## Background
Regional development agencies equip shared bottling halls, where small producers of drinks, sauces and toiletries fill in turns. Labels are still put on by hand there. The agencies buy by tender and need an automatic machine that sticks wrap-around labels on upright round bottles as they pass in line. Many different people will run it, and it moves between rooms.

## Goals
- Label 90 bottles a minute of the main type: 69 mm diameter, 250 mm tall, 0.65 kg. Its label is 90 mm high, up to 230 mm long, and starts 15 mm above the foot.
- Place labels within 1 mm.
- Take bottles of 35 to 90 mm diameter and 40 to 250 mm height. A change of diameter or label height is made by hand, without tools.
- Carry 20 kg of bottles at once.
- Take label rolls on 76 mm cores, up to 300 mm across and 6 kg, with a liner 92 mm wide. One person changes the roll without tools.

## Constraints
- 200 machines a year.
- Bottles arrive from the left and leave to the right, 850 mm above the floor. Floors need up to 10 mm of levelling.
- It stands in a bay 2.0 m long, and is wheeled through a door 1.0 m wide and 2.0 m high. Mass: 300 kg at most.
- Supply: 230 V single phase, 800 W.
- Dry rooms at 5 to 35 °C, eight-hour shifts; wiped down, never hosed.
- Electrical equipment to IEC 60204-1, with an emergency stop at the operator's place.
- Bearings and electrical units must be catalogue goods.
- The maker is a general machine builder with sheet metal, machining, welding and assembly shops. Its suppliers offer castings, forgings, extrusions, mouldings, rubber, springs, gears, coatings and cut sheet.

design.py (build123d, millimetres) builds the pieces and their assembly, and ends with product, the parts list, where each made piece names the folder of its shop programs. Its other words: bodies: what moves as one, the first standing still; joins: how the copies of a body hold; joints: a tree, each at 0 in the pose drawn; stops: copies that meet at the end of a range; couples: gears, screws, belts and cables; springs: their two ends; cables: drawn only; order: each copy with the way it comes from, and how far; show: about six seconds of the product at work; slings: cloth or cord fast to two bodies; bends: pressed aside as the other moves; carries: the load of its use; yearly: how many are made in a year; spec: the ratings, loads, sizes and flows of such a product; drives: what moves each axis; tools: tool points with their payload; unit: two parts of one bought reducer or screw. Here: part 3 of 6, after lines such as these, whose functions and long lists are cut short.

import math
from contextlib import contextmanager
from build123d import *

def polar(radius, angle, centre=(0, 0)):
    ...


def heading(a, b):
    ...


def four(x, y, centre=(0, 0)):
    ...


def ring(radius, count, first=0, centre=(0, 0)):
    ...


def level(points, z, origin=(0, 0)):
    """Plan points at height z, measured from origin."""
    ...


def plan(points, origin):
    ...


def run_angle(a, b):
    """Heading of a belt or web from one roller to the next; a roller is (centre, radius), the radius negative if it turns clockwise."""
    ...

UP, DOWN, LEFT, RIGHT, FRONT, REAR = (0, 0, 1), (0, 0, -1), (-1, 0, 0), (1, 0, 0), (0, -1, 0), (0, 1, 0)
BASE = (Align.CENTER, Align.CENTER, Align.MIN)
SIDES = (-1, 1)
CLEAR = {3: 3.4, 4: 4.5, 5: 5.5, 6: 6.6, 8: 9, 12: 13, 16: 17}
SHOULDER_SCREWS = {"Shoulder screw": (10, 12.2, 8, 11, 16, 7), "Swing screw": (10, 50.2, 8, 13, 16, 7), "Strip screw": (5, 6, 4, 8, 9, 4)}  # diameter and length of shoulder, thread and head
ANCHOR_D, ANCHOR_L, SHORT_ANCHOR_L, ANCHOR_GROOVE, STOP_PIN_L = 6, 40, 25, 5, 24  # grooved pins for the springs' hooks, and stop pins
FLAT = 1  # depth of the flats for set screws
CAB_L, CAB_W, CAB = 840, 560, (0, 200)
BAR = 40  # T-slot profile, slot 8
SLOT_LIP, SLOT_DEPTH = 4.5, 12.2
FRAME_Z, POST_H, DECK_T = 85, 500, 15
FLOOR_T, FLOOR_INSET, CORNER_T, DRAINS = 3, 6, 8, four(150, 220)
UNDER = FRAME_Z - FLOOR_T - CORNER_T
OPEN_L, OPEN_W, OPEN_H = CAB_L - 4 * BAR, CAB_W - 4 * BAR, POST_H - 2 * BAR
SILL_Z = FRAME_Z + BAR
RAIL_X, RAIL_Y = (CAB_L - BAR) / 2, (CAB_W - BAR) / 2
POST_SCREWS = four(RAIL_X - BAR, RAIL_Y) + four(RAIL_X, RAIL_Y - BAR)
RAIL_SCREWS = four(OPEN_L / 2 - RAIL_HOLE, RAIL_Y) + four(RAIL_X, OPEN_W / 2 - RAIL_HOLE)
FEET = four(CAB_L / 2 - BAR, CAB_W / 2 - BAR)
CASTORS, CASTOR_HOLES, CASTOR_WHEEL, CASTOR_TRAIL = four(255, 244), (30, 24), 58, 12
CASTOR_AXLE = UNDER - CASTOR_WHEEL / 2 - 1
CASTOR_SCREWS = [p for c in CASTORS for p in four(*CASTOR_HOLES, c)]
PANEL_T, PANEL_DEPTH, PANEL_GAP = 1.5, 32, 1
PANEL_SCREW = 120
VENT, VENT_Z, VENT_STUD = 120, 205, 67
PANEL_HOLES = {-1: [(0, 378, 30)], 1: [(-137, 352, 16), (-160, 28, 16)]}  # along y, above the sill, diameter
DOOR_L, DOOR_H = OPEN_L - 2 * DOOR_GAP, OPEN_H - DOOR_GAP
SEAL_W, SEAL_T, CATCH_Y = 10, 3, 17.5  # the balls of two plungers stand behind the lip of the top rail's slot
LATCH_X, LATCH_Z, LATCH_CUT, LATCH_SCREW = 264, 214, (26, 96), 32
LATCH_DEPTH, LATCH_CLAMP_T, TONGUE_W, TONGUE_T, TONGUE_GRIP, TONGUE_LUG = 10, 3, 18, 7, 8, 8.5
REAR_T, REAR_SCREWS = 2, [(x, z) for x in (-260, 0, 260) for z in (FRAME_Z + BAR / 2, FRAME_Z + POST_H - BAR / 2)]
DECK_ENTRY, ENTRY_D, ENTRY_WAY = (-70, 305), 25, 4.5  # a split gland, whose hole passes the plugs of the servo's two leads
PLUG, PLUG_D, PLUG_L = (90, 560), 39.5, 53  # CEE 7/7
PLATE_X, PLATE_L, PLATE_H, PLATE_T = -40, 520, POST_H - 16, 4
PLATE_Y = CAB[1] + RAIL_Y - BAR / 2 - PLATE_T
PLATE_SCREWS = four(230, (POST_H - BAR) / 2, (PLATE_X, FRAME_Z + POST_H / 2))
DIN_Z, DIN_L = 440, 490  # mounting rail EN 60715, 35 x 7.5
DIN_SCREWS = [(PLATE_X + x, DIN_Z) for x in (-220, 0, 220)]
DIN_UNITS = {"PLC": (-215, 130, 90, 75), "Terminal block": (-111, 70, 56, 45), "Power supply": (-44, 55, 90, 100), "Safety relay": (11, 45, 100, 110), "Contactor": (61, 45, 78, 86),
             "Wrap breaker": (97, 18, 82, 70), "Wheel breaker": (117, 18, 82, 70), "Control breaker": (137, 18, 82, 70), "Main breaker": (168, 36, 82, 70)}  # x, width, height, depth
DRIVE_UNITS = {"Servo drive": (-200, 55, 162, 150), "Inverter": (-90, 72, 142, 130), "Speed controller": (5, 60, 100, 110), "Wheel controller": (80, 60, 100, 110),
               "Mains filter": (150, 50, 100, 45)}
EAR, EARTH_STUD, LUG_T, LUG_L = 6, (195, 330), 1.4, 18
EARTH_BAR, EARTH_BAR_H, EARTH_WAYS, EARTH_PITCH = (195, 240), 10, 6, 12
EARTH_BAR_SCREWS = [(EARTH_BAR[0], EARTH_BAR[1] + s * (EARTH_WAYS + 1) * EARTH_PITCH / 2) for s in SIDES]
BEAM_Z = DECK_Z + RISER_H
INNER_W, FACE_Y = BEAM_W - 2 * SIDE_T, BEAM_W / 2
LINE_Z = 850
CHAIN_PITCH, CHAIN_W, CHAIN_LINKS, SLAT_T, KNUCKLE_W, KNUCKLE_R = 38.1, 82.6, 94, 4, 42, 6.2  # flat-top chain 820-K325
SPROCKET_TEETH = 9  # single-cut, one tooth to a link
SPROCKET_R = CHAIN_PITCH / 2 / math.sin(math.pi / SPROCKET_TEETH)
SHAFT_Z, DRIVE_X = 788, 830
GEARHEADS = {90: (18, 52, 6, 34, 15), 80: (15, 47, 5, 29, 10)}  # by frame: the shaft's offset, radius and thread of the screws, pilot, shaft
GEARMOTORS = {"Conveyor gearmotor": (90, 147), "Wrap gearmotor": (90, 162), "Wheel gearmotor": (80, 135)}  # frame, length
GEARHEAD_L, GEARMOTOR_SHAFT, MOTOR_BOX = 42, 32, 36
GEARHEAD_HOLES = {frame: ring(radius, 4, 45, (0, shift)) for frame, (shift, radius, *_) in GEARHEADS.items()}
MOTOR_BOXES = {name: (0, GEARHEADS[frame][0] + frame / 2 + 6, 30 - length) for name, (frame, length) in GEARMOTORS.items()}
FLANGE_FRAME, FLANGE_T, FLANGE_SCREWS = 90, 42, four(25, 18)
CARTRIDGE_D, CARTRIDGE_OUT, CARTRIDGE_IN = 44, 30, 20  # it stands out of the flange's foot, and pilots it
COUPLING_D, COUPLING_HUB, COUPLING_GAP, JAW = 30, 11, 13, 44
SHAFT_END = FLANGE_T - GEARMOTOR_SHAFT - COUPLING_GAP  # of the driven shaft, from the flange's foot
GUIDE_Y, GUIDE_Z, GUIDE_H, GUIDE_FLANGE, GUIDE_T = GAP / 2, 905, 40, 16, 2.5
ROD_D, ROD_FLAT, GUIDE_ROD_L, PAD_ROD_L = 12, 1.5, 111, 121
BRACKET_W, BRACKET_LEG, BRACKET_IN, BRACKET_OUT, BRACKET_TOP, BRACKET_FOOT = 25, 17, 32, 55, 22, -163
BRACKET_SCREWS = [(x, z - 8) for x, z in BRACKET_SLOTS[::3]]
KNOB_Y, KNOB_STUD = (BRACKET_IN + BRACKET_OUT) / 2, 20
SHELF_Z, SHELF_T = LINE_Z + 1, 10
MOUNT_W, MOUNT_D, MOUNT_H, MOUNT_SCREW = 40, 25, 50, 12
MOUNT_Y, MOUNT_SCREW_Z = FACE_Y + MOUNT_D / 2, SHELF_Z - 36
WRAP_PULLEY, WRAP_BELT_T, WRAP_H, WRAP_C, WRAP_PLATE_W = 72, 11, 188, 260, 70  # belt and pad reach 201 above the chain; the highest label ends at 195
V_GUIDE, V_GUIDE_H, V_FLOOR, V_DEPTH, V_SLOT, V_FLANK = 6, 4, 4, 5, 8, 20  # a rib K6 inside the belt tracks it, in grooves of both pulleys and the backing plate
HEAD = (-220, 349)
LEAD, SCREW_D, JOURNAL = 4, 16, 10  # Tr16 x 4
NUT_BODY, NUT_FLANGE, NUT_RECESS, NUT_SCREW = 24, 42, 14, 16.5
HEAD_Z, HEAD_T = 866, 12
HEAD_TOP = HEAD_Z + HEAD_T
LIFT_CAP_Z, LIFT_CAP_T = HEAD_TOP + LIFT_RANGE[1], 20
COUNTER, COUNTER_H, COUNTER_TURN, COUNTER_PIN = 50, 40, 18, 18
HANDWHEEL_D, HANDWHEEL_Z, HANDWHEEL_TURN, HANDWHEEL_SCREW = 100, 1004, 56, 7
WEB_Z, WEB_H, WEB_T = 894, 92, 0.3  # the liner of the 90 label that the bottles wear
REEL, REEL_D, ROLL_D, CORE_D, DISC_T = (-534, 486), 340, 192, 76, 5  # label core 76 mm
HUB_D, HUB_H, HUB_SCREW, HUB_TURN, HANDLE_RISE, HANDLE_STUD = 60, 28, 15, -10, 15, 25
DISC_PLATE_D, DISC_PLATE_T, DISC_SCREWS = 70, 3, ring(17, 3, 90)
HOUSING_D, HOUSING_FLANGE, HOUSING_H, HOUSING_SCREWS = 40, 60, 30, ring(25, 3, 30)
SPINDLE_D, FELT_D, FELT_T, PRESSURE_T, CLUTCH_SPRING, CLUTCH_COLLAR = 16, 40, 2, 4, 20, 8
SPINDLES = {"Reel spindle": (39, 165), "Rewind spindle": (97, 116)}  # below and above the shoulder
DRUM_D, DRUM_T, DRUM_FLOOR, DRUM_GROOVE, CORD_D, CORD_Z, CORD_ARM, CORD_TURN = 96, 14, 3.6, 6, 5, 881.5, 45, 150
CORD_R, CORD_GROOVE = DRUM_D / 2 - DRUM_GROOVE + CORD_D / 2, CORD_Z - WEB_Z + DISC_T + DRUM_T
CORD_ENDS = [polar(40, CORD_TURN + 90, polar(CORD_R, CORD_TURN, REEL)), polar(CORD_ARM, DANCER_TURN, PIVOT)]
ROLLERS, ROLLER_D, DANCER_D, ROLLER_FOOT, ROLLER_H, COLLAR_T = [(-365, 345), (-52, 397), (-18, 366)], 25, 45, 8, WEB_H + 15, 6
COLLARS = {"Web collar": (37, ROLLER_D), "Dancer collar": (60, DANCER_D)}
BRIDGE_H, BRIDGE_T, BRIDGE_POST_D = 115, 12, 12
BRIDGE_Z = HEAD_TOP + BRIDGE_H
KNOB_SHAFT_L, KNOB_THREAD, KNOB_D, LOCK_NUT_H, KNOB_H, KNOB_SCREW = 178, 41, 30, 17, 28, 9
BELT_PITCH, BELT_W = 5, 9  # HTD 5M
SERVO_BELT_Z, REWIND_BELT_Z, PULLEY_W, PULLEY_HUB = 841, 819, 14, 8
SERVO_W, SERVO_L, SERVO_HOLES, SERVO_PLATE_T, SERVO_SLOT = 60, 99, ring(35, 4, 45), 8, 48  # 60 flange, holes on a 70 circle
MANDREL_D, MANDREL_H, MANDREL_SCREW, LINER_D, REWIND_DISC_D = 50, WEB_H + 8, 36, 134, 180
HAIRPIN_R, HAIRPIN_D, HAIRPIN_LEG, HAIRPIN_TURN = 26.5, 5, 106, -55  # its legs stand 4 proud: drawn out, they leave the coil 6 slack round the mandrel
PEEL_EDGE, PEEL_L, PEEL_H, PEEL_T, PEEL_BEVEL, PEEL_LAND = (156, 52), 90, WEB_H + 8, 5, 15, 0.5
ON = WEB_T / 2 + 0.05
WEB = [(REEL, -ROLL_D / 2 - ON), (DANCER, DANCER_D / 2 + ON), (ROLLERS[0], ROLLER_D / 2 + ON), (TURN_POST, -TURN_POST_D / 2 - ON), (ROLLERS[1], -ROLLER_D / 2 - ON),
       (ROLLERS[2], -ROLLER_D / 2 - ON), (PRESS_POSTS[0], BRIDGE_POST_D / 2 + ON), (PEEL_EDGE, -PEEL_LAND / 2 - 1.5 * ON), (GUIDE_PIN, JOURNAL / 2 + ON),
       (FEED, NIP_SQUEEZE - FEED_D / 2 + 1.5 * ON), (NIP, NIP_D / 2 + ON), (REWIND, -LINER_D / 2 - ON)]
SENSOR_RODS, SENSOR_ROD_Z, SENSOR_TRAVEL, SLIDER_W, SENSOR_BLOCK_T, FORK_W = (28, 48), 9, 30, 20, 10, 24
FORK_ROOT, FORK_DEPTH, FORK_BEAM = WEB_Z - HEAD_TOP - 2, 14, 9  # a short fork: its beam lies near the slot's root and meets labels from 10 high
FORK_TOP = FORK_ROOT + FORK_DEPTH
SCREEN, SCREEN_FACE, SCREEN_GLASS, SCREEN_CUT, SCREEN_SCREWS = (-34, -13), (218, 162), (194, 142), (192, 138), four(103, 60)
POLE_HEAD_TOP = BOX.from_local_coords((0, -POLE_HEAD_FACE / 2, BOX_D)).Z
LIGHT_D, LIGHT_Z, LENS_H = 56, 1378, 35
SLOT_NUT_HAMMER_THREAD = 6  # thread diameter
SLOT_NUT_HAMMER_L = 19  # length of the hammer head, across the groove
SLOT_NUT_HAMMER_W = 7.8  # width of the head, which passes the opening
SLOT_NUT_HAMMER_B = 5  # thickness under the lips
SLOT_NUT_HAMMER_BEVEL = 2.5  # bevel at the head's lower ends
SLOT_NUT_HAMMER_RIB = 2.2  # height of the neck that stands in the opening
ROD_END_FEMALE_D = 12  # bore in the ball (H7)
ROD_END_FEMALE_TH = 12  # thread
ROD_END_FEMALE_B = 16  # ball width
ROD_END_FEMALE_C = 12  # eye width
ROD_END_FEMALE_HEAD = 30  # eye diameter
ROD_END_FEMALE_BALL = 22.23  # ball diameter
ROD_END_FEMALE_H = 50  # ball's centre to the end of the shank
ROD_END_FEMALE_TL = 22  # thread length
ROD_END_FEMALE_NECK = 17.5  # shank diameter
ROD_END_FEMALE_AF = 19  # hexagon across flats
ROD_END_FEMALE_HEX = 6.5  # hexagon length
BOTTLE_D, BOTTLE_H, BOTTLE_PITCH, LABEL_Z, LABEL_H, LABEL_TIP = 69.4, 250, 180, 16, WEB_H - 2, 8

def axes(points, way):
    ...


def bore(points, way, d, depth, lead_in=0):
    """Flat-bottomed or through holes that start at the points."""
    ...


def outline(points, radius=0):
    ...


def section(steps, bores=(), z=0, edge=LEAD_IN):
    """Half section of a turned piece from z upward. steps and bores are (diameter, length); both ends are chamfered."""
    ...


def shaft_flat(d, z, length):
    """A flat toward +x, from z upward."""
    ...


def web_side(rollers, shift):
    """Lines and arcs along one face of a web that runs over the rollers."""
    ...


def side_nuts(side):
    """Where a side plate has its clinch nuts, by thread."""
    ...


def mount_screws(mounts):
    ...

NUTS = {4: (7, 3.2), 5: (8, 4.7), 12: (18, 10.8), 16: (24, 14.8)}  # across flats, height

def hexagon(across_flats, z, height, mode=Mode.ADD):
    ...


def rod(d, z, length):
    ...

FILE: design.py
def make_slot_nut_hammer_nut():
    with BuildPart() as nut:
        with BuildSketch(Plane.YZ):
            with BuildLine():
                Polyline((-SLOT_NUT_HAMMER_L / 2, 0), (-SLOT_NUT_HAMMER_L / 2, SLOT_NUT_HAMMER_BEVEL - SLOT_NUT_HAMMER_B), (SLOT_NUT_HAMMER_BEVEL - SLOT_NUT_HAMMER_L / 2, -SLOT_NUT_HAMMER_B), (SLOT_NUT_HAMMER_L / 2 - SLOT_NUT_HAMMER_BEVEL, -SLOT_NUT_HAMMER_B), (SLOT_NUT_HAMMER_L / 2, SLOT_NUT_HAMMER_BEVEL - SLOT_NUT_HAMMER_B), (SLOT_NUT_HAMMER_L / 2, 0), close=True)
            make_face()
        extrude(amount=SLOT_NUT_HAMMER_W / 2, both=True)
        with BuildSketch() as plan:
            Rectangle(SLOT_NUT_HAMMER_W, SLOT_NUT_HAMMER_L)
            fillet([v for v in plan.vertices() if v.X * v.Y > 0], SLOT_NUT_HAMMER_W * 0.45)  # two corners are round, so that it can turn one way
        extrude(amount=-SLOT_NUT_HAMMER_B, mode=Mode.INTERSECT)
        with BuildSketch() as neck:
            Rectangle(SLOT_NUT_HAMMER_W, SLOT_NUT_HAMMER_W)
            fillet([v for v in neck.vertices() if v.X * v.Y > 0], SLOT_NUT_HAMMER_W * 0.45)  # the neck's other corners stop it at a quarter turn
        extrude(amount=SLOT_NUT_HAMMER_RIB)
        Cylinder(SLOT_NUT_HAMMER_THREAD / 2, 4 * SLOT_NUT_HAMMER_B, mode=Mode.SUBTRACT)
    return nut.part


def make_flanged_bush():
    with BuildPart() as part:
        revolve(section([(12, 10), (18, 2)], [(JOURNAL + 0.04, 12)], z=-10, edge=0.2), Axis.Z)
    return part.part


def make_shoulder_screw(name):
    d, length, size, threaded, head, head_h = SHOULDER_SCREWS[name]
    with BuildPart() as part:
        revolve(section([(size, threaded), (d, length), (head, head_h)], z=-threaded), Axis.Z)
        hexagon(d / 2, length + head_h, -0.4 * d, Mode.SUBTRACT)
    return part.part


def make_spring_anchor(d, length):
    groove = 0.4 * d
    with BuildPart() as part:
        revolve(section([(d, ANCHOR_GROOVE - groove / 2), (0.65 * d, groove), (d, length - ANCHOR_GROOVE - groove / 2)], z=-length), Axis.Z)
    return part.part


def make_brake_cord():
    """Origin on the reel's axis; an eye at each end lies in the groove of a pin."""
    fixed, moving = plan(CORD_ENDS, REEL)
    leaves = run_angle(((0, 0), -CORD_R), (moving, 0)) + 90
    wrap = (CORD_TURN - leaves) % 360
    start, end = polar(3.5, CORD_TURN - 90, fixed), polar(3.5, leaves + 90, moving)
    with BuildPart() as part:
        with BuildLine() as path:
            Line(start, polar(CORD_R, CORD_TURN))
            ThreePointArc(*[polar(CORD_R, CORD_TURN - wrap * f) for f in (0, 0.5, 1)])
            Line(polar(CORD_R, leaves), end)
        with BuildSketch(Plane((*start, 0), z_dir=(*polar(1, CORD_TURN - 90), 0))):
            Circle(CORD_D / 2)
        sweep(path=path.line)
        with Locations(fixed, moving):
            Cylinder(5, 2)
            Cylinder(2, 2, mode=Mode.SUBTRACT)
    return part.part


def make_ball_plunger(d, length, ball, proud):
    with BuildPart() as part:
        revolve(section([(d, length)], z=-length), Axis.Z)
        with Locations((0, 0, proud - ball / 2)):
            Sphere(ball / 2)
    return part.part


def make_door_catch():
    with BuildPart() as part:
        add(make_ball_plunger(6, 15, 3.5, 1))
        hexagon(3, -15, 2.4, Mode.SUBTRACT)
    return part.part


def make_door_seal():
    """Along the door's top and both its sides, drawn at its free thickness."""
    with BuildPart() as part:
        with BuildSketch(Plane.XZ):
            Rectangle(DOOR_L + 2 * SEAL_T, DOOR_H + SEAL_T, align=(Align.CENTER, Align.MIN))
            Rectangle(DOOR_L, DOOR_H, align=(Align.CENTER, Align.MIN), mode=Mode.SUBTRACT)
        extrude(amount=-SEAL_W)
    return part.part


def make_key():
    with BuildPart() as part:
        with BuildSketch():
            SlotOverall(32, 8)
        extrude(amount=7)
    return part.part


def make_gland():
    with BuildPart() as part:
        rod(16, -8, 8)
        hexagon(19, 0, 3.5)
        rod(15.2, 3.5, 2)
        revolve(section([(21.2, 13.5), (16, 6)], z=5.5), Axis.Z)
        bore([(0, 0, -8)], UP, 9, 33)
    return part.part


def make_split_gland():
    with BuildPart() as part:
        rod(ENTRY_D, -10, 10)
        hexagon(30, 0, 6)
        revolve(section([(29, 14)], z=6, edge=1), Axis.Z)
        for s, d in zip(SIDES, (7.2, 6.2)):
            bore([(s * ENTRY_WAY, 0, -10)], UP, d, 30)
    return part.part


def make_foot_base():
    with BuildPart() as part:
        revolve(Plane.XZ * outline([(0, 0), (30, 0), (30, 15), (49, 15), (49, 26), (45, 30), (28, 33), (20, 44), (0, 44)]), Axis.Z)
        bore(level(ring(39, 2, 10), 15), UP, 9, 20)  # for anchor bolts
    return part.part


def make_castor_fork():
    with BuildPart() as part:
        with BuildSketch():
            RectangleRounded(76, 62, 6)
        extrude(amount=-4)
        rod(46, -12, 8)
        cheek = [(-24, -12), (CASTOR_TRAIL - 10, -CASTOR_AXLE - 8), (CASTOR_TRAIL + 10, -CASTOR_AXLE - 8), (CASTOR_TRAIL + 18, -12)]
        extrude(Plane.XZ * outline(cheek, 4), 18.5, both=True)
        with Locations((0, 0, -14 - 30)):
            Box(100, 33, 60, mode=Mode.SUBTRACT)
        with axes([(CASTOR_TRAIL, -20, -CASTOR_AXLE)], REAR):
            Cylinder(4, 40, align=BASE)
        bore(level(four(*CASTOR_HOLES), 0), DOWN, CLEAR[6], 4)
    return part.part


def make_castor_wheel():
    with BuildPart() as part:
        Cylinder(CASTOR_WHEEL / 2, 32)
        fillet(part.edges().filter_by(GeomType.CIRCLE), 4)
        Hole(4.1)
    return part.part


def make_door_latch():
    with BuildPart() as part:
        with BuildSketch():
            RectangleRounded(32, 112, 3)
        extrude(amount=3)
        with Locations((0, 0, -LATCH_DEPTH)):
            Box(LATCH_CUT[0] - 0.6, LATCH_CUT[1] - 0.6, LATCH_DEPTH, align=BASE)
        with BuildSketch(Plane.XY.offset(3)):
            RectangleRounded(22, 90, 2)
            with Locations((0, 8)):
                Rectangle(19, 71, mode=Mode.SUBTRACT)
            with Locations((0, -37)):
                Circle(6.5, mode=Mode.SUBTRACT)
        extrude(amount=-2, mode=Mode.SUBTRACT)
        bore([(0, s * LATCH_SCREW, -LATCH_DEPTH) for s in SIDES], UP, 4, 9)
        bore([(0, 0, -LATCH_DEPTH)], UP, 8.06, 9)
    return part.part


def make_latch_clamp():
    back = LATCH_DEPTH + LATCH_CLAMP_T
    with BuildPart() as part:
        with Locations((0, 0, -back)):
            Box(26, 110, back - PANEL_T, align=BASE)
        with Locations((0, 0, -LATCH_DEPTH)):
            Box(26, 100, LATCH_DEPTH, align=BASE, mode=Mode.SUBTRACT)
        bore([(0, s * LATCH_SCREW, -back) for s in SIDES], UP, CLEAR[4], LATCH_CLAMP_T)
        bore([(0, 0, -back)], UP, 9, LATCH_CLAMP_T)
        with BuildSketch(Plane.XY.offset(-back)):
            SlotArc(CenterArc((0, 0), TONGUE_LUG, 0, 90), 3.1)
        extrude(amount=LATCH_CLAMP_T, mode=Mode.SUBTRACT)
    return part.part


def make_latch_tongue():
    reach, z = OPEN_L / 2 - LATCH_X + TONGUE_GRIP - TONGUE_W / 2, -(BAR + TONGUE_T) / 2
    with BuildPart() as part:
        with BuildSketch(Plane.XY.offset(z)):
            with Locations((reach / 2, 0)):
                SlotCenterToCenter(reach, TONGUE_W)
        extrude(amount=TONGUE_T)
        rod(8, z, -z - 1)
        with Locations((TONGUE_LUG, 0, z)):
            Cylinder(1.5, -z - LATCH_DEPTH - 0.5, align=BASE)
    return part.part


def make_vent(fan):
    """Black filter mat in the opening, flange behind the panel."""
    with BuildPart() as part:
        Box(VENT - 1, VENT - 1, PANEL_T, align=BASE)
        with Locations((0, 0, PANEL_T)):
            Box(150, 150, 3, align=BASE)
            Box(VENT, VENT, 48 if fan else 12, align=BASE)
        bore([(0, 0, 6)], UP, 114, 50)
        if fan:
            rod(44, 6, 40)
            with BuildSketch(Plane.XY.offset(26)):
                with PolarLocations(38, 7):
                    Rectangle(34, 16)
            extrude(amount=3)
        bore(level(four(VENT_STUD, VENT_STUD), 0), UP, CLEAR[4], 10)
    return part.part


def make_hole_plug(d):
    with BuildPart() as part:
        revolve(section([(d + 2, 1), (d + 0.2, 5)], z=-1, edge=0.3), Axis.Z)
    return part.part


def make_cable_bush(d):
    with BuildPart() as part:
        revolve(section([(d + 4, 1.5), (d + 0.2, 12)], [(d - 3.5, 13.5)], z=-1.5, edge=0.4), Axis.Z)
    return part.part


def make_earth_bar():
    with BuildPart() as part:
        Box(12, (EARTH_WAYS + 2) * EARTH_PITCH, EARTH_BAR_H, align=BASE)
        bore(level(EARTH_BAR_SCREWS, 0, EARTH_BAR), UP, CLEAR[4], EARTH_BAR_H)
        bore([(0, (k - (EARTH_WAYS - 1) / 2) * EARTH_PITCH, EARTH_BAR_H) for k in range(EARTH_WAYS)], DOWN, 5, 4)
    return part.part


def make_earth_lug():
    with BuildPart() as part:
        rod(10, 0, LUG_T)
        Box(LUG_L, 4, LUG_T, align=(Align.MIN, Align.CENTER, Align.MIN))
        with axes([(8, 0, 2.5)], RIGHT):
            Cylinder(2.4, LUG_L - 8, align=BASE)
        bore([(0, 0, 0)], UP, 5.3, LUG_T)
    return part.part


def make_din_rail():
    half = [(13.5, 0), (13.5, 6.5), (17.5, 6.5), (17.5, 7.5), (12.5, 7.5), (12.5, 1)]
    with BuildPart() as part:
        extrude(Plane.YZ * outline(half + [(-y, z) for y, z in half[::-1]]), DIN_L / 2, both=True)
        bore([(x - PLATE_X, 0, 0) for x, _ in DIN_SCREWS], UP, CLEAR[4], 1)
    return part.part


def make_din_unit(name):
    """A case with a terminal shelf above and below, and jaws for the mounting rail."""
    _, width, height, depth = DIN_UNITS[name]
    half = [(17.5, 7.5), (17.5, 6.5), (15.5, 6.5), (15.5, 3), (height / 2, 3), (height / 2, depth - 20), (height / 2 - 14, depth - 20), (height / 2 - 14, depth)]
    with BuildPart() as part:
        extrude(Plane.YZ * outline(half + [(-y, z) for y, z in half[::-1]]), width / 2, both=True)
        count = int(width // 9)
        bore([((k - (count - 1) / 2) * 9, s * (height / 2 - 7), depth - 20) for k in range(count) for s in SIDES], DOWN, 5, 4)
    return part.part


def make_drive_unit(name):
    _, width, height, depth = DRIVE_UNITS[name]
    with BuildPart() as part:
        Box(width, height, depth, align=BASE)
        Box(width, height + 4 * EAR, 3, align=BASE)
        bore([(0, s * (height / 2 + EAR), 0) for s in SIDES], UP, CLEAR[4], 3)
        with Locations((0, height / 2 - 20, depth)):
            Box(width - 16, 18, 2, mode=Mode.SUBTRACT)
        with Locations((0, 16 - height / 2, depth)):
            Box(width - 12, 16, 8)
    return part.part


def make_mains_plug():
    with BuildPart() as part:
        revolve(Plane.XZ * outline([(0, 0), (18.4, 0), (18.4, 17.5), (PLUG_D / 2, 17.5), (PLUG_D / 2, 21.5), (11, 46), (5.5, 46), (5.5, PLUG_L), (0, PLUG_L)]), Axis.Z)
        with Locations(*level(ring(9.5, 2), -19)):
            Cylinder(2.4, 19, align=BASE)
        with PolarLocations(16, 2, 90):  # earth contacts
            Box(4, 9, 17.5, align=(Align.MIN, Align.CENTER, Align.MIN), mode=Mode.SUBTRACT)
        bore([(0, 0, PLUG_L)], DOWN, 9, 12)
    return part.part


def make_isolator_handle():
    with BuildPart() as part:
        Box(48, 48, 8, align=BASE)
        rod(22, -REAR_T, REAR_T)
        rod(32, 8, 6)
        Box(8, 36, 28, align=BASE)
    return part.part


def make_isolator():
    with BuildPart() as part:
        with Locations((0, 0, -REAR_T - 55)):
            Box(44, 44, 55, align=BASE)
    return part.part


def chain_pin(k):
    """Pin k of the chain, from the top of the drive sprocket onward; origin on the drive shaft."""
    turn, run = SPROCKET_TEETH / 2, (CHAIN_LINKS - SPROCKET_TEETH) / 2
    back, k = divmod(k % CHAIN_LINKS, CHAIN_LINKS / 2)
    x, z = polar(SPROCKET_R, 90 - k * 180 / turn) if k < turn else (-(k - turn) * CHAIN_PITCH, -SPROCKET_R)
    return (-run * CHAIN_PITCH - x, -z) if back else (x, z)


def make_chain():
    rise = LINE_Z - SHAFT_Z - SPROCKET_R
    pins = [chain_pin(k) for k in range(CHAIN_LINKS)]
    links = [Location(((a[0] + b[0]) / 2, (a[1] + b[1]) / 2, 0), heading(a, b)) for a, b in zip(pins, pins[1:] + pins[:1])]
    with BuildPart() as part:
        with Locations(*[Plane.XZ.location * link * Pos(0, rise - SLAT_T / 2) for link in links]):
            Box(CHAIN_PITCH - 1.6, SLAT_T, CHAIN_W)
        with axes([(x, 0, z) for x, z in pins], REAR):
            Cylinder(KNUCKLE_R, KNUCKLE_W)
    return part.part


def sprocket():
    with BuildSketch() as shape:
        Circle(SPROCKET_R - 2)
        with PolarLocations(SPROCKET_R, SPROCKET_TEETH):
            Circle(KNUCKLE_R + 0.05, mode=Mode.SUBTRACT)
    return shape.sketch


def make_drive_sprocket():
    with BuildPart() as part:
        extrude(sprocket(), 20, both=True)
        rod(44, -32, 12)
        Hole(12.5)
        Box(15.8, 8, 80, align=(Align.MIN, Align.CENTER, Align.CENTER), mode=Mode.SUBTRACT)
        bore([(0, 22, -26)], FRONT, 6, 22)
    return part.part


def make_idler_sprocket():
    """It runs on its shaft, with room for the nylon to swell."""
    with BuildPart() as part:
        extrude(sprocket(), 20, both=True)
        Hole(17.3 / 2)
    return part.part


def make_gearmotor(name):
    frame, length = GEARMOTORS[name]
    shift, _, screw, pilot, shaft = GEARHEADS[frame]
    with BuildPart() as part:
        with BuildSketch():
            with Locations((0, shift)):
                RectangleRounded(frame, frame, 6)
        extrude(amount=-GEARHEAD_L)
        with Locations((0, shift, -length)):
            Cylinder(frame / 2 - 1, length - GEARHEAD_L, align=BASE)
        fillet(part.edges().sort_by(Axis.Z)[0], 8)
        with Locations(MOTOR_BOXES[name]):
            Box(MOTOR_BOX, 28, MOTOR_BOX)
        rod(pilot - 0.06, 0, 4)
        bore(level(GEARHEAD_HOLES[frame], 0), DOWN, CLEAR[screw], GEARHEAD_L)
        bore([(0, 0, 4)], DOWN, shaft + 0.1, 24)
    return part.part


def make_motor_shaft(d, length):
    """An output shaft with a flat for a set screw."""
    with BuildPart() as part:
        revolve(section([(d, length + 20)], z=-20), Axis.Z)
        shaft_flat(d, 6, length)
    return part.part


def jaws(count, angle):
    """Sectors of the coupling's section, the first toward +x."""
    with BuildSketch() as shape:
        with PolarLocations(0, count):
            Polygon((0, 0), polar(COUPLING_D, -angle / 2), polar(COUPLING_D, angle / 2), align=None)
        Circle(COUPLING_D / 2, mode=Mode.INTERSECT)
        Circle(8, mode=Mode.SUBTRACT)
    return shape.sketch


def make_coupling_hub():
    """Origin on the shaft's end; the jaws stand toward +z."""
    with BuildPart() as part:
        revolve(section([(COUPLING_D, COUPLING_HUB)], [(15, COUPLING_HUB)], z=-COUPLING_HUB, edge=0), Axis.Z)
        extrude(jaws(2, JAW), COUPLING_GAP - 1)
        bore([(COUPLING_D / 2, 0, -COUPLING_HUB / 2)], LEFT, 5, COUPLING_D / 2)
    return part.part


def make_coupling_spider():
    with BuildPart() as part:
        with BuildSketch():
            add(jaws(4, 90 - JAW), rotation=45)
            Circle(7.8)
            with PolarLocations(8, 4, 45):
                Rectangle(1, 5)
            Circle(4, mode=Mode.SUBTRACT)
        extrude(amount=COUPLING_GAP / 2 - 0.5, both=True)
    return part.part


def make_servo_motor():
    with BuildPart() as part:
        with BuildSketch():
            RectangleRounded(SERVO_W, SERVO_W, 5)
        extrude(amount=SERVO_L - 6)
        bore(level(SERVO_HOLES, 7), UP, 16, SERVO_L)
        bore(level(SERVO_HOLES, 0), UP, CLEAR[5], 7)
        rod(52, SERVO_L - 6, 6)
        rod(50, -3, 3)
        with Locations((0, -SERVO_W / 2 - 6, 55), (0, -SERVO_W / 2 - 6, 80)):  # power and encoder plugs
            Box(20, 12, 14)
        bore([(0, 0, -3)], UP, 14.1, 23)
    return part.part


def pitch_radius(teeth):
    return teeth * BELT_PITCH / (2 * math.pi)


def make_timing_pulley(teeth, hole, hub=True):
    tip = pitch_radius(teeth) - 0.57
    with BuildPart() as part:
        with BuildSketch():
            Circle(tip)
            with PolarLocations(tip - 0.45, teeth):
                Circle(1.75, mode=Mode.SUBTRACT)
        extrude(amount=PULLEY_W / 2, both=True)
        for z in (-PULLEY_W / 2, PULLEY_W / 2 - 1.5):
            rod(2 * tip + 5, z, 1.5)
        if hub:
            rod(28, PULLEY_W / 2, PULLEY_HUB)
            bore([(14, 0, (PULLEY_W + PULLEY_HUB) / 2)], LEFT, 5, 14)
        Hole(hole / 2)
    return part.part

def make_timing_belt(first, second, distance):
    r1, r2 = pitch_radius(first), pitch_radius(second)
    lean = math.asin((r1 - r2) / distance)
    run, wrap1, wrap2 = distance * math.cos(lean), r1 * (math.pi + 2 * lean), r2 * (math.pi - 2 * lean)

    def point(s, h):
        """s along the pitch line, h outside it."""
        s %= 2 * run + wrap1 + wrap2
        if s < run:
            return polar(s, -math.degrees(lean), polar(r1 + h, 90 - math.degrees(lean)))
        if s < run + wrap2:
            return polar(r2 + h, 90 - math.degrees(lean + (s - run) / r2), (distance, 0))
        if s < 2 * run + wrap2:
            return polar(s - run - wrap2, 180 + math.degrees(lean), polar(r2 + h, math.degrees(lean) - 90, (distance, 0)))
        return polar(r1 + h, math.degrees(lean - (s - 2 * run - wrap2) / r1) - 90)

    teeth = round((2 * run + wrap1 + wrap2) / BELT_PITCH)
    step, back = (2 * run + wrap1 + wrap2) / teeth, 1.2
    with BuildPart() as part:
        with BuildSketch():
            with BuildLine():
                Line(point(0, back), point(run, back))
                ThreePointArc(*[point(run + f * wrap2, back) for f in (0, 0.5, 1)])
                Line(point(run + wrap2, back), point(2 * run + wrap2, back))
                ThreePointArc(*[point(2 * run + wrap2 + f * wrap1, back) for f in (0, 0.5, 1)])
            make_face()
            Polygon(*[point(k * step + u, h) for k in range(teeth) for u, h in ((-1.6, -0.55), (-0.7, -2.4), (0.7, -2.4), (1.6, -0.55))][::-1], align=None, mode=Mode.SUBTRACT)
        extrude(amount=BELT_W / 2, both=True)
    return part.part


def make_wrap_belt():
    with BuildPart() as part:
        with BuildSketch():
            SlotCenterToCenter(WRAP_C, WRAP_PULLEY + 2 * WRAP_BELT_T)
            SlotCenterToCenter(WRAP_C, WRAP_PULLEY, mode=Mode.SUBTRACT)
        extrude(amount=WRAP_H)
        with BuildSketch(Plane.XY.offset(WRAP_H / 2)):
            SlotCenterToCenter(WRAP_C, WRAP_PULLEY)
            SlotCenterToCenter(WRAP_C, WRAP_PULLEY - 2 * V_GUIDE_H, mode=Mode.SUBTRACT)
        extrude(amount=V_GUIDE / 2 - V_GUIDE_H * math.tan(math.radians(V_FLANK)) / 2, both=True)  # the rib at its mean width
    return part.part


def make_rod_end_female_body():
    with BuildPart() as body:
        with Locations(Location((0, 0, 0), (90, 0, 0))):
            Cylinder(ROD_END_FEMALE_HEAD / 2, ROD_END_FEMALE_C)
        fillet(body.edges().filter_by(GeomType.CIRCLE), ROD_END_FEMALE_C * 0.15)
        with Locations((0, 0, -ROD_END_FEMALE_H)):
            Cylinder(ROD_END_FEMALE_NECK / 2, ROD_END_FEMALE_H - ROD_END_FEMALE_BALL / 4 - ROD_END_FEMALE_HEAD / 4, align=(Align.CENTER, Align.CENTER, Align.MIN))
        with BuildSketch(Plane.XY.offset(-ROD_END_FEMALE_H)):
            RegularPolygon(ROD_END_FEMALE_AF / 2, 6, major_radius=False)
        extrude(amount=ROD_END_FEMALE_HEX)
        with Locations((0, 0, -ROD_END_FEMALE_H)):
            Cylinder(ROD_END_FEMALE_TH / 2, ROD_END_FEMALE_TL, align=(Align.CENTER, Align.CENTER, Align.MIN), mode=Mode.SUBTRACT)  # tapped
        with Locations(Location((0, ROD_END_FEMALE_C / 2, 0), (90, 0, 0)), Location((0, -ROD_END_FEMALE_C / 2, 0), (90, 0, 0))):
            Cylinder(ROD_END_FEMALE_BALL * 0.35 + ROD_END_FEMALE_HEAD * 0.15, ROD_END_FEMALE_C * 0.1, mode=Mode.SUBTRACT)  # the race lies a little below the eye's faces
        Sphere(ROD_END_FEMALE_BALL / 2 + 0.03, mode=Mode.SUBTRACT)
    return body.part


def make_rod_end_female_ball():
    with BuildPart() as ball:
        Sphere(ROD_END_FEMALE_BALL / 2)
        Box(ROD_END_FEMALE_BALL, ROD_END_FEMALE_B, ROD_END_FEMALE_BALL, mode=Mode.INTERSECT)
        with Locations(Location((0, 0, 0), (90, 0, 0))):
            Cylinder(ROD_END_FEMALE_D / 2, ROD_END_FEMALE_B, mode=Mode.SUBTRACT)
    return ball.part


def make_star_knob(d, size, stud):
    with BuildPart() as part:
        rod(size, -stud, stud)
        rod(d / 2, 0, 5)
        with BuildSketch(Plane.XY.offset(5)):
            Circle(d / 2)
            with PolarLocations(0.58 * d, 6):
                Circle(0.17 * d, mode=Mode.SUBTRACT)
        extrude(amount=10)
    return part.part


def make_clamp_handle():
    with BuildPart() as part:
        revolve(Plane.XZ * outline([(0, 0), (3, 0), (3, HANDLE_STUD), (4, HANDLE_STUD), (4, 32), (6, 60), (6, 72), (4, 75), (0, 75)]), Axis.Z)
    return part.part


def make_lead_screw(span, tail):
    """Origin at the inner face of the first bearing block; the tail carries the handwheel."""
    with BuildPart() as part:
        revolve(section([(JOURNAL, 13), (SCREW_D, span - 4.2), (JOURNAL, tail + 2.2)], z=-11), Axis.Z)
    return part.part


def make_lead_nut():
    with BuildPart() as part:
        revolve(section([(NUT_FLANGE, 8), (NUT_BODY, 28)], [(SCREW_D + 0.1, 36)], z=-8), Axis.Z)
        bore([(s * NUT_SCREW, 0, 0) for s in SIDES], DOWN, CLEAR[4], 8)
    return part.part


def make_handwheel():
    r = HANDWHEEL_D / 2
    with BuildPart() as part:
        revolve(Plane.XZ * outline([(r - 11, 15), (r, 15), (r, 38), (r - 11, 38)], 3), Axis.Z)
        rod(30, 0, 28)
        with Locations((0, 0, 16)):
            Box(HANDWHEEL_D - 16, 30, 9, align=BASE)
        with Locations((r - 12, 0, 20)):
            Cylinder(9, 20, align=BASE)
        with Locations((r - 12, 0, 40)):
            Cone(8, 10.5, 24, align=BASE)
        with Locations((r - 12, 0, 64)):
            Cone(10.5, 9.5, 20, align=BASE)
        bore([(0, 0, 0)], UP, JOURNAL, 28)
        bore([(0, 15, HANDWHEEL_SCREW)], FRONT, 6, 15)
    return part.part


def make_counter():
    with BuildPart() as part:
        with BuildSketch():
            RectangleRounded(COUNTER, COUNTER, 5)
        extrude(amount=COUNTER_H)
        chamfer(part.edges().group_by(Axis.Z)[-1], 2)
        with BuildSketch(Plane.XY.offset(4)):  # seam between base and cover
            RectangleRounded(COUNTER, COUNTER, 5)
            RectangleRounded(COUNTER - 2, COUNTER - 2, 4, mode=Mode.SUBTRACT)
        extrude(amount=1.5, mode=Mode.SUBTRACT)
        with Locations((COUNTER / 2, 0, COUNTER_H - 14)):
            Box(3, 28, 10, mode=Mode.SUBTRACT)
        with Locations((COUNTER_PIN, 0, -6)):
            Cylinder(3, 6, align=BASE)
        bore([(0, 0, 0)], UP, 16.1, COUNTER_H)
    return part.part


def make_counter_shaft():
    with BuildPart() as part:
        revolve(section([(16, COUNTER_H - 0.9), (26, HANDWHEEL_Z - LIFT_CAP_Z - LIFT_CAP_T - COUNTER_H - 0.1)], [(JOURNAL, HANDWHEEL_Z - LIFT_CAP_Z - LIFT_CAP_T - 1)], z=1), Axis.Z)
    return part.part


def make_gap_sensor():
    with BuildPart() as part:
        with Locations((0, 0, 2)):
            Box(14, FORK_W, FORK_TOP - 2, align=BASE)
        with Locations((0, 0, FORK_ROOT)):
            Box(14, 3, FORK_DEPTH, align=BASE, mode=Mode.SUBTRACT)
        bore([(s * 4, -FORK_W / 2, 8) for s in SIDES], REAR, CLEAR[3], FORK_W)
    return part.part


def make_fibre_head():
    with BuildPart() as part:
        rod(4, 0, GUIDE_T)
        hexagon(7, GUIDE_T, 3)
        rod(4, GUIDE_T + 3, 7)
    return part.part


def make_fibre_amplifier():
    with BuildPart() as part:
        Box(70, 32, 10, align=BASE)
        bore([(s * 12, 0, 0) for s in SIDES], UP, CLEAR[3], 10)
    return part.part


def make_touch_screen():
    with BuildPart() as part:
        with BuildSketch():
            RectangleRounded(*SCREEN_FACE, 2)
        extrude(amount=-6)
        Box(SCREEN_CUT[0] - 1, SCREEN_CUT[1] - 1, 34, align=BASE)
        with Locations((0, 0, -6)):
            Box(*SCREEN_GLASS, 1.5, align=BASE, mode=Mode.SUBTRACT)
        bore(level(SCREEN_SCREWS, 0), DOWN, 4, 5.2)
    return part.part


def make_screen_glass():
    with BuildPart() as part:
        with Locations((0, 0, -5.7)):
            Box(SCREEN_GLASS[0] - 2.4, SCREEN_GLASS[1] - 2.4, 1.2, align=BASE)
    return part.part


def make_stop_collar():
    with BuildPart() as part:
        revolve(section([(22, 13), (44, 18)], [(0, 16), (14.2, 15)], z=-13, edge=1), Axis.Z)
    return part.part


def make_stop_mushroom():
    with BuildPart() as part:
        revolve(section([(14, 15), (38, 16)], z=8, edge=2), Axis.Z)
    return part.part


def make_reset_collar():
    with BuildPart() as part:
        revolve(section([(22, 13), (29.5, 11)], [(0, 14), (22.7, 10)], z=-13, edge=1), Axis.Z)
    return part.part


def make_button_contacts(panel):
    with BuildPart() as part:
        rod(29, -13, 13 - panel)
        with Locations((0, 0, -47)):
            Box(30, 38, 34, align=BASE)
        bore([(0, 0, 0)], DOWN, 22, 13)
    return part.part


def make_light_base():
    height = LIGHT_Z - POLE_HEAD_TOP
    with BuildPart() as part:
        revolve(section([(16, 12), (20, height - 82), (LIGHT_D - 4, 82)], [(9, 40), (0, height - 28)], z=-12, edge=1), Axis.Z)
    return part.part


def make_light_lens():
    with BuildPart() as part:
        revolve(section([(LIGHT_D - 3, 2), (LIGHT_D, LENS_H - 2)], edge=1), Axis.Z)
    return part.part


def make_light_cap():
    with BuildPart() as part:
        revolve(section([(LIGHT_D - 3, 1.5), (LIGHT_D, 12.5)], edge=1), Axis.Z)
    return part.part


def make_bottle():
    r = BOTTLE_D / 2
    with BuildPart() as part:
        with BuildSketch(Plane.XZ):
            with BuildLine():
                Polyline((r, 125), (r, 5), (r - 5, 0), (0, 0), (0, BOTTLE_H), (18, BOTTLE_H), (20, BOTTLE_H - 3), (20, BOTTLE_H - 23), (17.5, BOTTLE_H - 25))
                Spline((17.5, BOTTLE_H - 25), (19.5, 202), (29, 164), (r, 125), tangents=((0, -1), (0, -1)))
            make_face()
        revolve(axis=Axis.Z)
    return part.part


def make_liner_roll():
    """It is wound over the mandrel and both legs of the hairpin."""
    r, leg = MANDREL_D / 2 + 0.05, HAIRPIN_D / 2 + 0.05
    leaves = math.degrees(math.acos((r - leg) / HAIRPIN_R))
    with BuildPart() as part:
        with BuildSketch():
            Circle(LINER_D / 2)
            with BuildLine():
                for turn in (0, 180):
                    centre = polar(HAIRPIN_R, turn)
                    ThreePointArc(*[polar(leg, turn + k * leaves, centre) for k in (-1, 0, 1)])
                    ThreePointArc(*[polar(r, turn + angle) for angle in (leaves, 90, 180 - leaves)])
                    for s in SIDES:
                        Line(polar(leg, turn + s * leaves, centre), polar(r, turn + s * leaves))
            make_face(mode=Mode.SUBTRACT)
        extrude(amount=WEB_H)
    return part.part


def make_next_label():
    """Still on the liner, with its tip past the peel edge."""
    with BuildPart() as part:
        with Locations((LABEL_TIP, ON + WEB_T - 0.05, 0)):
            Box(PEEL_L, 0.25, LABEL_H, align=(Align.MAX, Align.MIN, Align.MIN))
    return part.part


def make_label_web():
    rollers = [(plan([c], HEAD)[0], r) for c, r in WEB]
    with BuildPart() as part:
        with BuildSketch():
            with BuildLine():
                for ends in zip(web_side(rollers, WEB_T / 2), web_side(rollers, -WEB_T / 2)):
                    Line(*ends)
            make_face()
        extrude(amount=WEB_H, dir=UP)
    return part.part


# ---------------------------------------------------------------- Where each copy stands, in the order of assembly

PLACES, BODIES, JOINS, SPRINGS, ORDER, FASTENERS = {}, {"frame": []}, [], [], [], {}
bench = [ORDER]


def spot(point, turn=0):
    return Location(tuple(point), turn)


def facing(point, z, x=None):
    return Plane(tuple(point), x_dir=x and tuple(x), z_dir=tuple(z)).location


def bearing_of(turn):
    return (*polar(1, turn), 0)


def rounded(vector):
    return [round(v, 4) for v in vector]


def stand(piece, places, on):
    known = PLACES.setdefault(piece, [])
    names = [f"{piece}-{len(known) + k + 1}" for k in range(len(places))]
    known += places
    BODIES.setdefault(on, []).extend(names)
    return names


def step(names, way=UP, travel=60, **words):
    bench[-1].append({"put": names, **({} if {"path", "in_place"} & set(words) else {"from": rounded(way), "travel": travel}), **words})


def put(piece, *places, way=UP, on="frame", join=None, **words):
    """Copies of one piece, fitted in one step from this way; join is (other copy, kind)."""
    names = stand(piece, list(places), on)
    step(names, way, **words)
    if join:
        JOINS.extend([name, *join] for name in names)
    return names[0] if len(names) == 1 else names


def unit(*parts, way=UP, **words):
    """The parts of one bought unit, fitted together; a part is (piece, place, body)."""
    names = [stand(piece, [place], on)[0] for piece, place, on in parts]
    step(names, way, **words)
    return names


@contextmanager
def group(name, way=UP, **words):
    """What is put together on the bench and then fitted as one."""
    bench.append([])
    yield
    steps = bench.pop()
    bench[-1].append({"group": name, "steps": steps})
    step(["@" + name], way, **words)


def fasten(kind, size, length, points, way, on="frame", via=(), locked=False):
    """Screws whose heads bear at the points and whose shanks point this way; via leads them out of the cabinet."""
    name, back = f"{kind} M{size}x{length}" + " with thread lock" * locked, -Vector(way)
    FASTENERS[name] = (kind, size, length)
    return put(name, *[facing(p, back) for p in points], way=back, on=on, travel=length + 3, **({"path": [rounded(back * (length + 3)), *via]} if via else {}))


def set_screw(size, length, axis, radius, side, on="frame", locked=False):
    """A set screw that bears on a shaft at this radius from a point of its axis."""
    return fasten("Set screw", size, length, [Vector(axis) + Vector(side) * (radius + length)], -Vector(side), on, locked=locked)


def clinch(size, points, way, sheet):
    put(f"Clinch nut M{size}", *[facing(p, way) for p in points], way=way, travel=12, join=(sheet, "press"))


def hammer_nuts(points, out, along):
    for p in points:
        at = Vector(p) - Vector(out) * SLOT_LIP
        put("Hammer nut", facing(at, out, along), way=out, travel=12, turn={"at": rounded(at), "axis": out, "angle": 90})


def bearing(number, place, way, inner, outer, seat):
    """inner and outer are the bodies of the two rings; the outer ring is pressed into the copy seat."""
    rings = unit((f"Bearing {number} inner ring", place, inner), (f"Bearing {number} outer ring", place, outer), way=way)
    JOINS.append([rings[1], seat, "press"])
    return rings[0]


def seated(rings, shaft):
    # A light press on a k5 journal where the shaft turns, and a push fit on h6 where it stands; both are drawn at the nominal size
    JOINS.extend([name, shaft, "press"] for name in rings)


def fit_spindle(name, centre, z, carrier, on):
    """A spindle in its housing under a plate whose underside is at z; a collar holds it in.
    On the bench, both bearings are pressed on the spindle by their inner rings, then into the housing by their outer rings and the spacer."""
    with group(f"{on} housing", DOWN, travel=SPINDLES[name][1] + 10):
        housing = put("Spindle housing", spot((*centre, z)), on=carrier)
        with group(f"{on} spindle", travel=SPINDLES[name][0] + 10):
            spindle = put(name, spot((*centre, z)), on=on)
            rings = [bearing(6001, spot((*centre, z - 8)), DOWN, on, carrier, housing)]
            put("Bearing spacer", spot((*centre, z - HOUSING_H + 11)), way=DOWN, on=carrier)
            rings.append(bearing(6001, spot((*centre, z - HOUSING_H + 3)), DOWN, on, carrier, housing))
            seated(rings, spindle)
    fasten("Cap screw", 5, 16, [(centre[0] + x, centre[1] + y, z - 8) for x, y in HOUSING_SCREWS], UP, carrier)
    z -= HOUSING_H + CLUTCH_COLLAR
    put("Clutch collar", spot((*centre, z), 270), way=DOWN, on=on)
    set_screw(4, 12, (*centre, z + CLUTCH_COLLAR / 2), 6, FRONT, on, locked=True)


def friction_pack(centre, z, on):
    """Felt, pressure plate, spring and nut, from z downward."""
    put("Felt disc", spot((*centre, z - FELT_T)), way=DOWN, on=on)
    z -= FELT_T + PRESSURE_T
    put("Pressure plate", spot((*centre, z)), way=DOWN, on=on)
    SPRINGS.append({"copy": put("Clutch spring", spot((*centre, z - CLUTCH_SPRING)), way=DOWN, on=on), "from": [on, (*centre, z - CLUTCH_SPRING)], "to": [on, (*centre, z)]})
    put("Lock nut M12", facing((*centre, z - CLUTCH_SPRING), DOWN), way=DOWN, on=on)


def stand_anchor(piece, length, centre, z, on, seat):
    """A grooved pin, pressed in from above until its groove is at z."""
    return put(piece, facing((*centre, z + ANCHOR_GROOVE - length), DOWN), on=on, join=(seat, "press"))


def hook_spring(piece, length, z, moving, fixed, way):
    """A tension spring between two pins, each given as (body, place in plan)."""
    turn = heading(moving[1], fixed[1])
    ends = [(*polar(ANCHOR_D / 2 + d, turn, moving[1]), z) for d in (0, length)]
    SPRINGS.append({"copy": put(piece, facing(ends[0], bearing_of(turn)), way=way, on=fixed[0]), "from": [moving[0], ends[0]], "to": [fixed[0], ends[1]]})


def fit_hub(place, on):
    put("Coupling hub", place, way=Plane(place).z_dir, on=on)
    set_screw(5, 8, (place * Pos(0, 0, -COUPLING_HUB / 2)).position, GEARHEADS[FLANGE_FRAME][4] / 2 - FLAT, Plane(place).x_dir, on, locked=True)


def fit_drive_end(seat, shaft, place, on):
    """Flange, bearing and driven shaft with its coupling hub; the seat's z points to the gearmotor. Gives the shaft's copy."""
    out, flat_side = Plane(seat).z_dir, seat * Rot(0, 0, -90)
    with group(f"{shaft} flange", out, travel=230):
        cartridge = put("Bearing cartridge", flat_side, way=-out, join=(put("Motor flange", seat), "press"))
        rings = [bearing(2202, flat_side * Pos(0, 0, -CARTRIDGE_OUT), -out, on, "frame", cartridge)]
        name = put(shaft, place, way=-out, on=on)
        seated(rings, name)
        fit_hub(flat_side * Pos(0, 0, SHAFT_END), on)
    fasten("Cap screw", 6, 45, [(seat * Pos(x, y, FLANGE_T - 7)).position for x, y in FLANGE_SCREWS], -out)
    return name


def fit_gearmotor(seat, motor, on):
    """Spider and gearmotor go on last: until the shaft's far bearing is pressed on, an anvil stands on the shaft's end, through the flange."""
    out, face = Plane(seat).z_dir, seat * Pos(0, 0, FLANGE_T) * Rot(0, 180, 0)
    put("Coupling spider", seat * Rot(0, 0, -90) * Pos(0, 0, SHAFT_END + COUPLING_GAP / 2), way=out, on=on)
    with group(motor, out):
        unit((motor, face, "frame"), (f"{motor} shaft", face, on))
        fit_hub(face * Pos(0, 0, GEARMOTOR_SHAFT), on)
    fasten("Cap screw", 6, 55, [(face * Pos(x, y, -GEARHEAD_L)).position for x, y in GEARHEAD_HOLES[FLANGE_FRAME]], -out)


def fit_disc(hub, flat, centre, z, on, turn=0, under=("Disc plate", DISC_PLATE_T, 16)):
    """A hub at z with an acrylic disc or bar screwed under it; under is the piece that clamps it, its thickness and the screws' length."""
    piece, thickness, length = under
    with group(hub):
        put(hub, spot((*centre, z), turn), on=on)
        put(flat, spot((*centre, z - DISC_T), turn), way=DOWN, on=on)
        put(piece, spot((*centre, z - DISC_T - thickness), turn), way=DOWN, on=on)
        fasten("Button screw", 4, length, level([polar(math.hypot(*p), heading((0, 0), p) + turn, centre) for p in DISC_SCREWS], z - DISC_T - thickness), UP, on)


def fit_collar(piece, centre, z, shaft, length, way, on):
    put(piece, spot((*centre, z)), way=way, on=on)
    set_screw(3, length, (*centre, z + COLLAR_T / 2), shaft / 2, REAR, on)


def fit_roller(piece, ring_piece, centre, carrier, under, on):
    """An idle roller on its axle, which a screw holds from the level under."""
    axle, z = put("Roller axle", spot((*centre, HEAD_TOP)), on=carrier), HEAD_TOP + ROLLER_FOOT
    fasten("Countersunk screw", 6, 20, [(*centre, under)], UP, carrier, locked=True)
    with group(on):
        tube = put(piece, spot((*centre, z)), on=on)
        rings = [bearing(6800, spot((*centre, z)), DOWN, carrier, on, tube), bearing(6800, spot((*centre, z + ROLLER_H - 5)), UP, carrier, on, tube)]
        for at, way in ((WEB_Z - 0.2 - COLLAR_T, DOWN), (WEB_Z + WEB_H + 0.2, UP)):
            fit_collar(ring_piece, centre, at, COLLARS[ring_piece][1], 6, way, on)
    seated(rings, axle)
    put("Roller cap", spot((*centre, z + ROLLER_H + 0.2)), on=carrier)
    fasten("Button screw", 5, 12, [(*centre, z + ROLLER_H + 4.2)], DOWN, carrier, locked=True)


def fit_guide(side, xs, rods, on):
    """Brackets with their knobs, on the rods at xs."""
    put("Rail bracket", *[spot((x, side * FACE_Y, GUIDE_Z), 90 + side * 90) for x in xs], way=(0, side, 0))
    knobs = put("Star knob", *[spot((x, side * (FACE_Y + KNOB_Y), GUIDE_Z + ROD_D / 2 - ROD_FLAT + KNOB_STUD)) for x in xs])
    CLAMPS[on] = [knobs[0], rods[0]]


def screw_brackets(side, xs):
    fasten("Button screw", 5, 25, [(x - side * u, side * (FACE_Y + BRACKET_LEG), GUIDE_Z + v) for x in xs for u, v in BRACKET_SCREWS], (0, -side, 0))


def fit_mounts(xs):
    put("Mount block", *[spot((x, MOUNT_Y, SHELF_Z)) for x in xs], way=DOWN)
    fasten("Countersunk screw", 6, 20, level(mount_screws(xs), SHELF_Z + SHELF_T), DOWN)


def screw_mounts(xs):
    fasten("Cap screw", 6, 35, [(x + s * MOUNT_SCREW, FACE_Y + MOUNT_D, MOUNT_SCREW_Z) for x in xs for s in SIDES], FRONT)


def fit_handwheel(place, on):
    put("Handwheel", place, way=Plane(place).z_dir, on=on)
    set_screw(6, 10, (place * Pos(0, 0, HANDWHEEL_SCREW)).position, JOURNAL / 2, Plane(place).y_dir, on, locked=True)


def fit_knob(centre, on, lifted=0):
    put("Knurled lock nut", spot((*centre, BRIDGE_Z + BRIDGE_T + lifted)), on=on)
    z = HEAD_Z + KNOB_SHAFT_L - 19.5
    put("Setting knob", spot((*centre, z)), on=on)
    set_screw(4, 4, (*centre, z + KNOB_SCREW), JOURNAL / 2, REAR, on)


def fit_earth(sheet, point, way, thickness, lead):
    """A clinch stud in the sheet with its lug and nut; the lug points along lead."""
    face = Vector(point) + Vector(way) * thickness
    put("Earth stud", facing(point, way), way=-Vector(way), join=(sheet, "press"))
    put("Earth lug", facing(face, way, lead), way=way)
    put("Nut M5", facing(face + Vector(way) * LUG_T, way), way=way)
    LUGS[sheet] = face + Vector(way) * 2.5 + Vector(lead) * LUG_L


def fit_side_plate(side, piece, way):
    with group(piece, way):
        sheet = put(piece, spot((0, side * FACE_Y, BEAM_Z)))
        for size, points in side_nuts(side).items():
            clinch(size, [(x, side * INNER_W / 2, z) for x, z in points], (0, -side, 0), sheet)


def in_cabinet(points, z):
    return [(CAB[0] + x, CAB[1] + y, z) for x, y in points]


CLAMPS, STOPS, JACKS, LUGS = {}, {}, {}, {}
SILL, LINTEL = FRAME_Z + BAR / 2, FRAME_Z + POST_H - BAR / 2
FRONT_Y, REAR_Y = CAB[1] - CAB_W / 2, CAB[1] + CAB_W / 2
WAY_X = (PLATE_X + PLATE_L / 2 + OPEN_L / 2) / 2  # the way in from the rear, beside the electrical plate

# Cabinet
with group("base"):
    put("Floor plate", spot((*CAB, UNDER + CORNER_T)))
    put("Corner post", *[spot(p, turn) for p, turn in zip(in_cabinet(FEET, FRAME_Z), (0, 270, 90, 180))])
    put("Corner plate", *[facing((CAB[0] + x, CAB[1] + y, UNDER + CORNER_T * (x * y < 0)), (0, 0, x * y), (x, 0, 0)) for x, y in FEET], way=DOWN)
    fasten("Button screw", 8, 25, in_cabinet(POST_SCREWS, UNDER), UP)
    put("Long rail", *[spot((0, CAB[1] + s * RAIL_Y, SILL)) for s in SIDES])
    put("Short rail", *[spot((s * RAIL_X, CAB[1], SILL), 90) for s in SIDES])
    fasten("Cap screw", 6, 40, in_cabinet(RAIL_SCREWS, SILL_Z - SLOT_DEPTH), DOWN)
    for p in in_cabinet(CASTORS, UNDER):
        fork = spot(p, 0 if p[0] < 0 else 180)
        unit(("Castor fork", fork, "frame"), ("Castor wheel", fork * facing((CASTOR_TRAIL, 0, -CASTOR_AXLE), REAR), "frame"), way=DOWN)
    fasten("Button screw", 6, 10, in_cabinet(CASTOR_SCREWS, UNDER - 4), UP)
    for k, p in enumerate(in_cabinet(FEET, 0)):
        with group(f"foot {k + 1}", DOWN):
            unit(("Foot base", spot(p), "frame"), ("Foot stud", spot(p), "frame"))
            put("Nut M16", spot((*p[:2], UNDER - NUTS[16][1])))
for side, panel, vent in ((-1, "Left panel", "Filter fan"), (1, "Right panel", "Outlet filter")):
    inward, x = (-side, 0, 0), side * CAB_L / 2
    on_sill = [(side * RAIL_X, CAB[1] + s * PANEL_SCREW, SILL_Z) for s in SIDES]
    on_post = [(side * RAIL_X, CAB[1] + OPEN_W / 2, SILL_Z + OPEN_H / 2 + s * PANEL_SCREW) for s in SIDES]
    studs = four(VENT_STUD, VENT_STUD, (CAB[1], SILL_Z + VENT_Z))
    hammer_nuts(on_sill, UP, REAR)
    hammer_nuts(on_post, FRONT, UP)
    with group(panel, (side, 0, 0)):
        sheet = put(panel, spot((x, CAB[1], SILL_Z)))
        put("Clinch stud", *[facing((x, y, z), inward) for y, z in studs], way=(side, 0, 0), join=(sheet, "press"))
        put(vent, facing((x, CAB[1], SILL_Z + VENT_Z), inward, UP), way=inward)
        put("Nut M4", *[facing((x - side * (PANEL_T + 3), y, z), inward) for y, z in studs], way=inward)
        fit_earth(sheet, (side * RAIL_X, CAB[1], SILL_Z), UP, PANEL_T, inward)
        pin = Vector(side * RAIL_X, CAB[1] - PANEL_SCREW, SILL_Z + OPEN_H - PANEL_GAP)
        fasten("Cap screw", 4, 6, [pin], DOWN)  # its head stands in the top rail's slot
        put("Nut M4", facing(pin - Vector(UP) * PANEL_T, DOWN), way=DOWN)
        for y, z, d in PANEL_HOLES[side]:
            put(f"Hole plug {d}", facing((x, CAB[1] + y, SILL_Z + z), inward), way=(side, 0, 0), join=(sheet, "press"))
    fasten("Button screw", 6, 10, [Vector(p) + Vector(UP) * PANEL_T for p in on_sill], DOWN, via=[[-side * 90, 0, 0], [0, 0, OPEN_H + 100]])
    fasten("Button screw", 6, 10, [Vector(p) + Vector(FRONT) * PANEL_T for p in on_post], REAR, via=[[-side * 90, 0, 0], [0, 0, OPEN_H + 100]])

# Electrical plate and deck
hammer_nuts([(x, PLATE_Y + PLATE_T, z) for x, z in PLATE_SCREWS if z < LINTEL], FRONT, RIGHT)
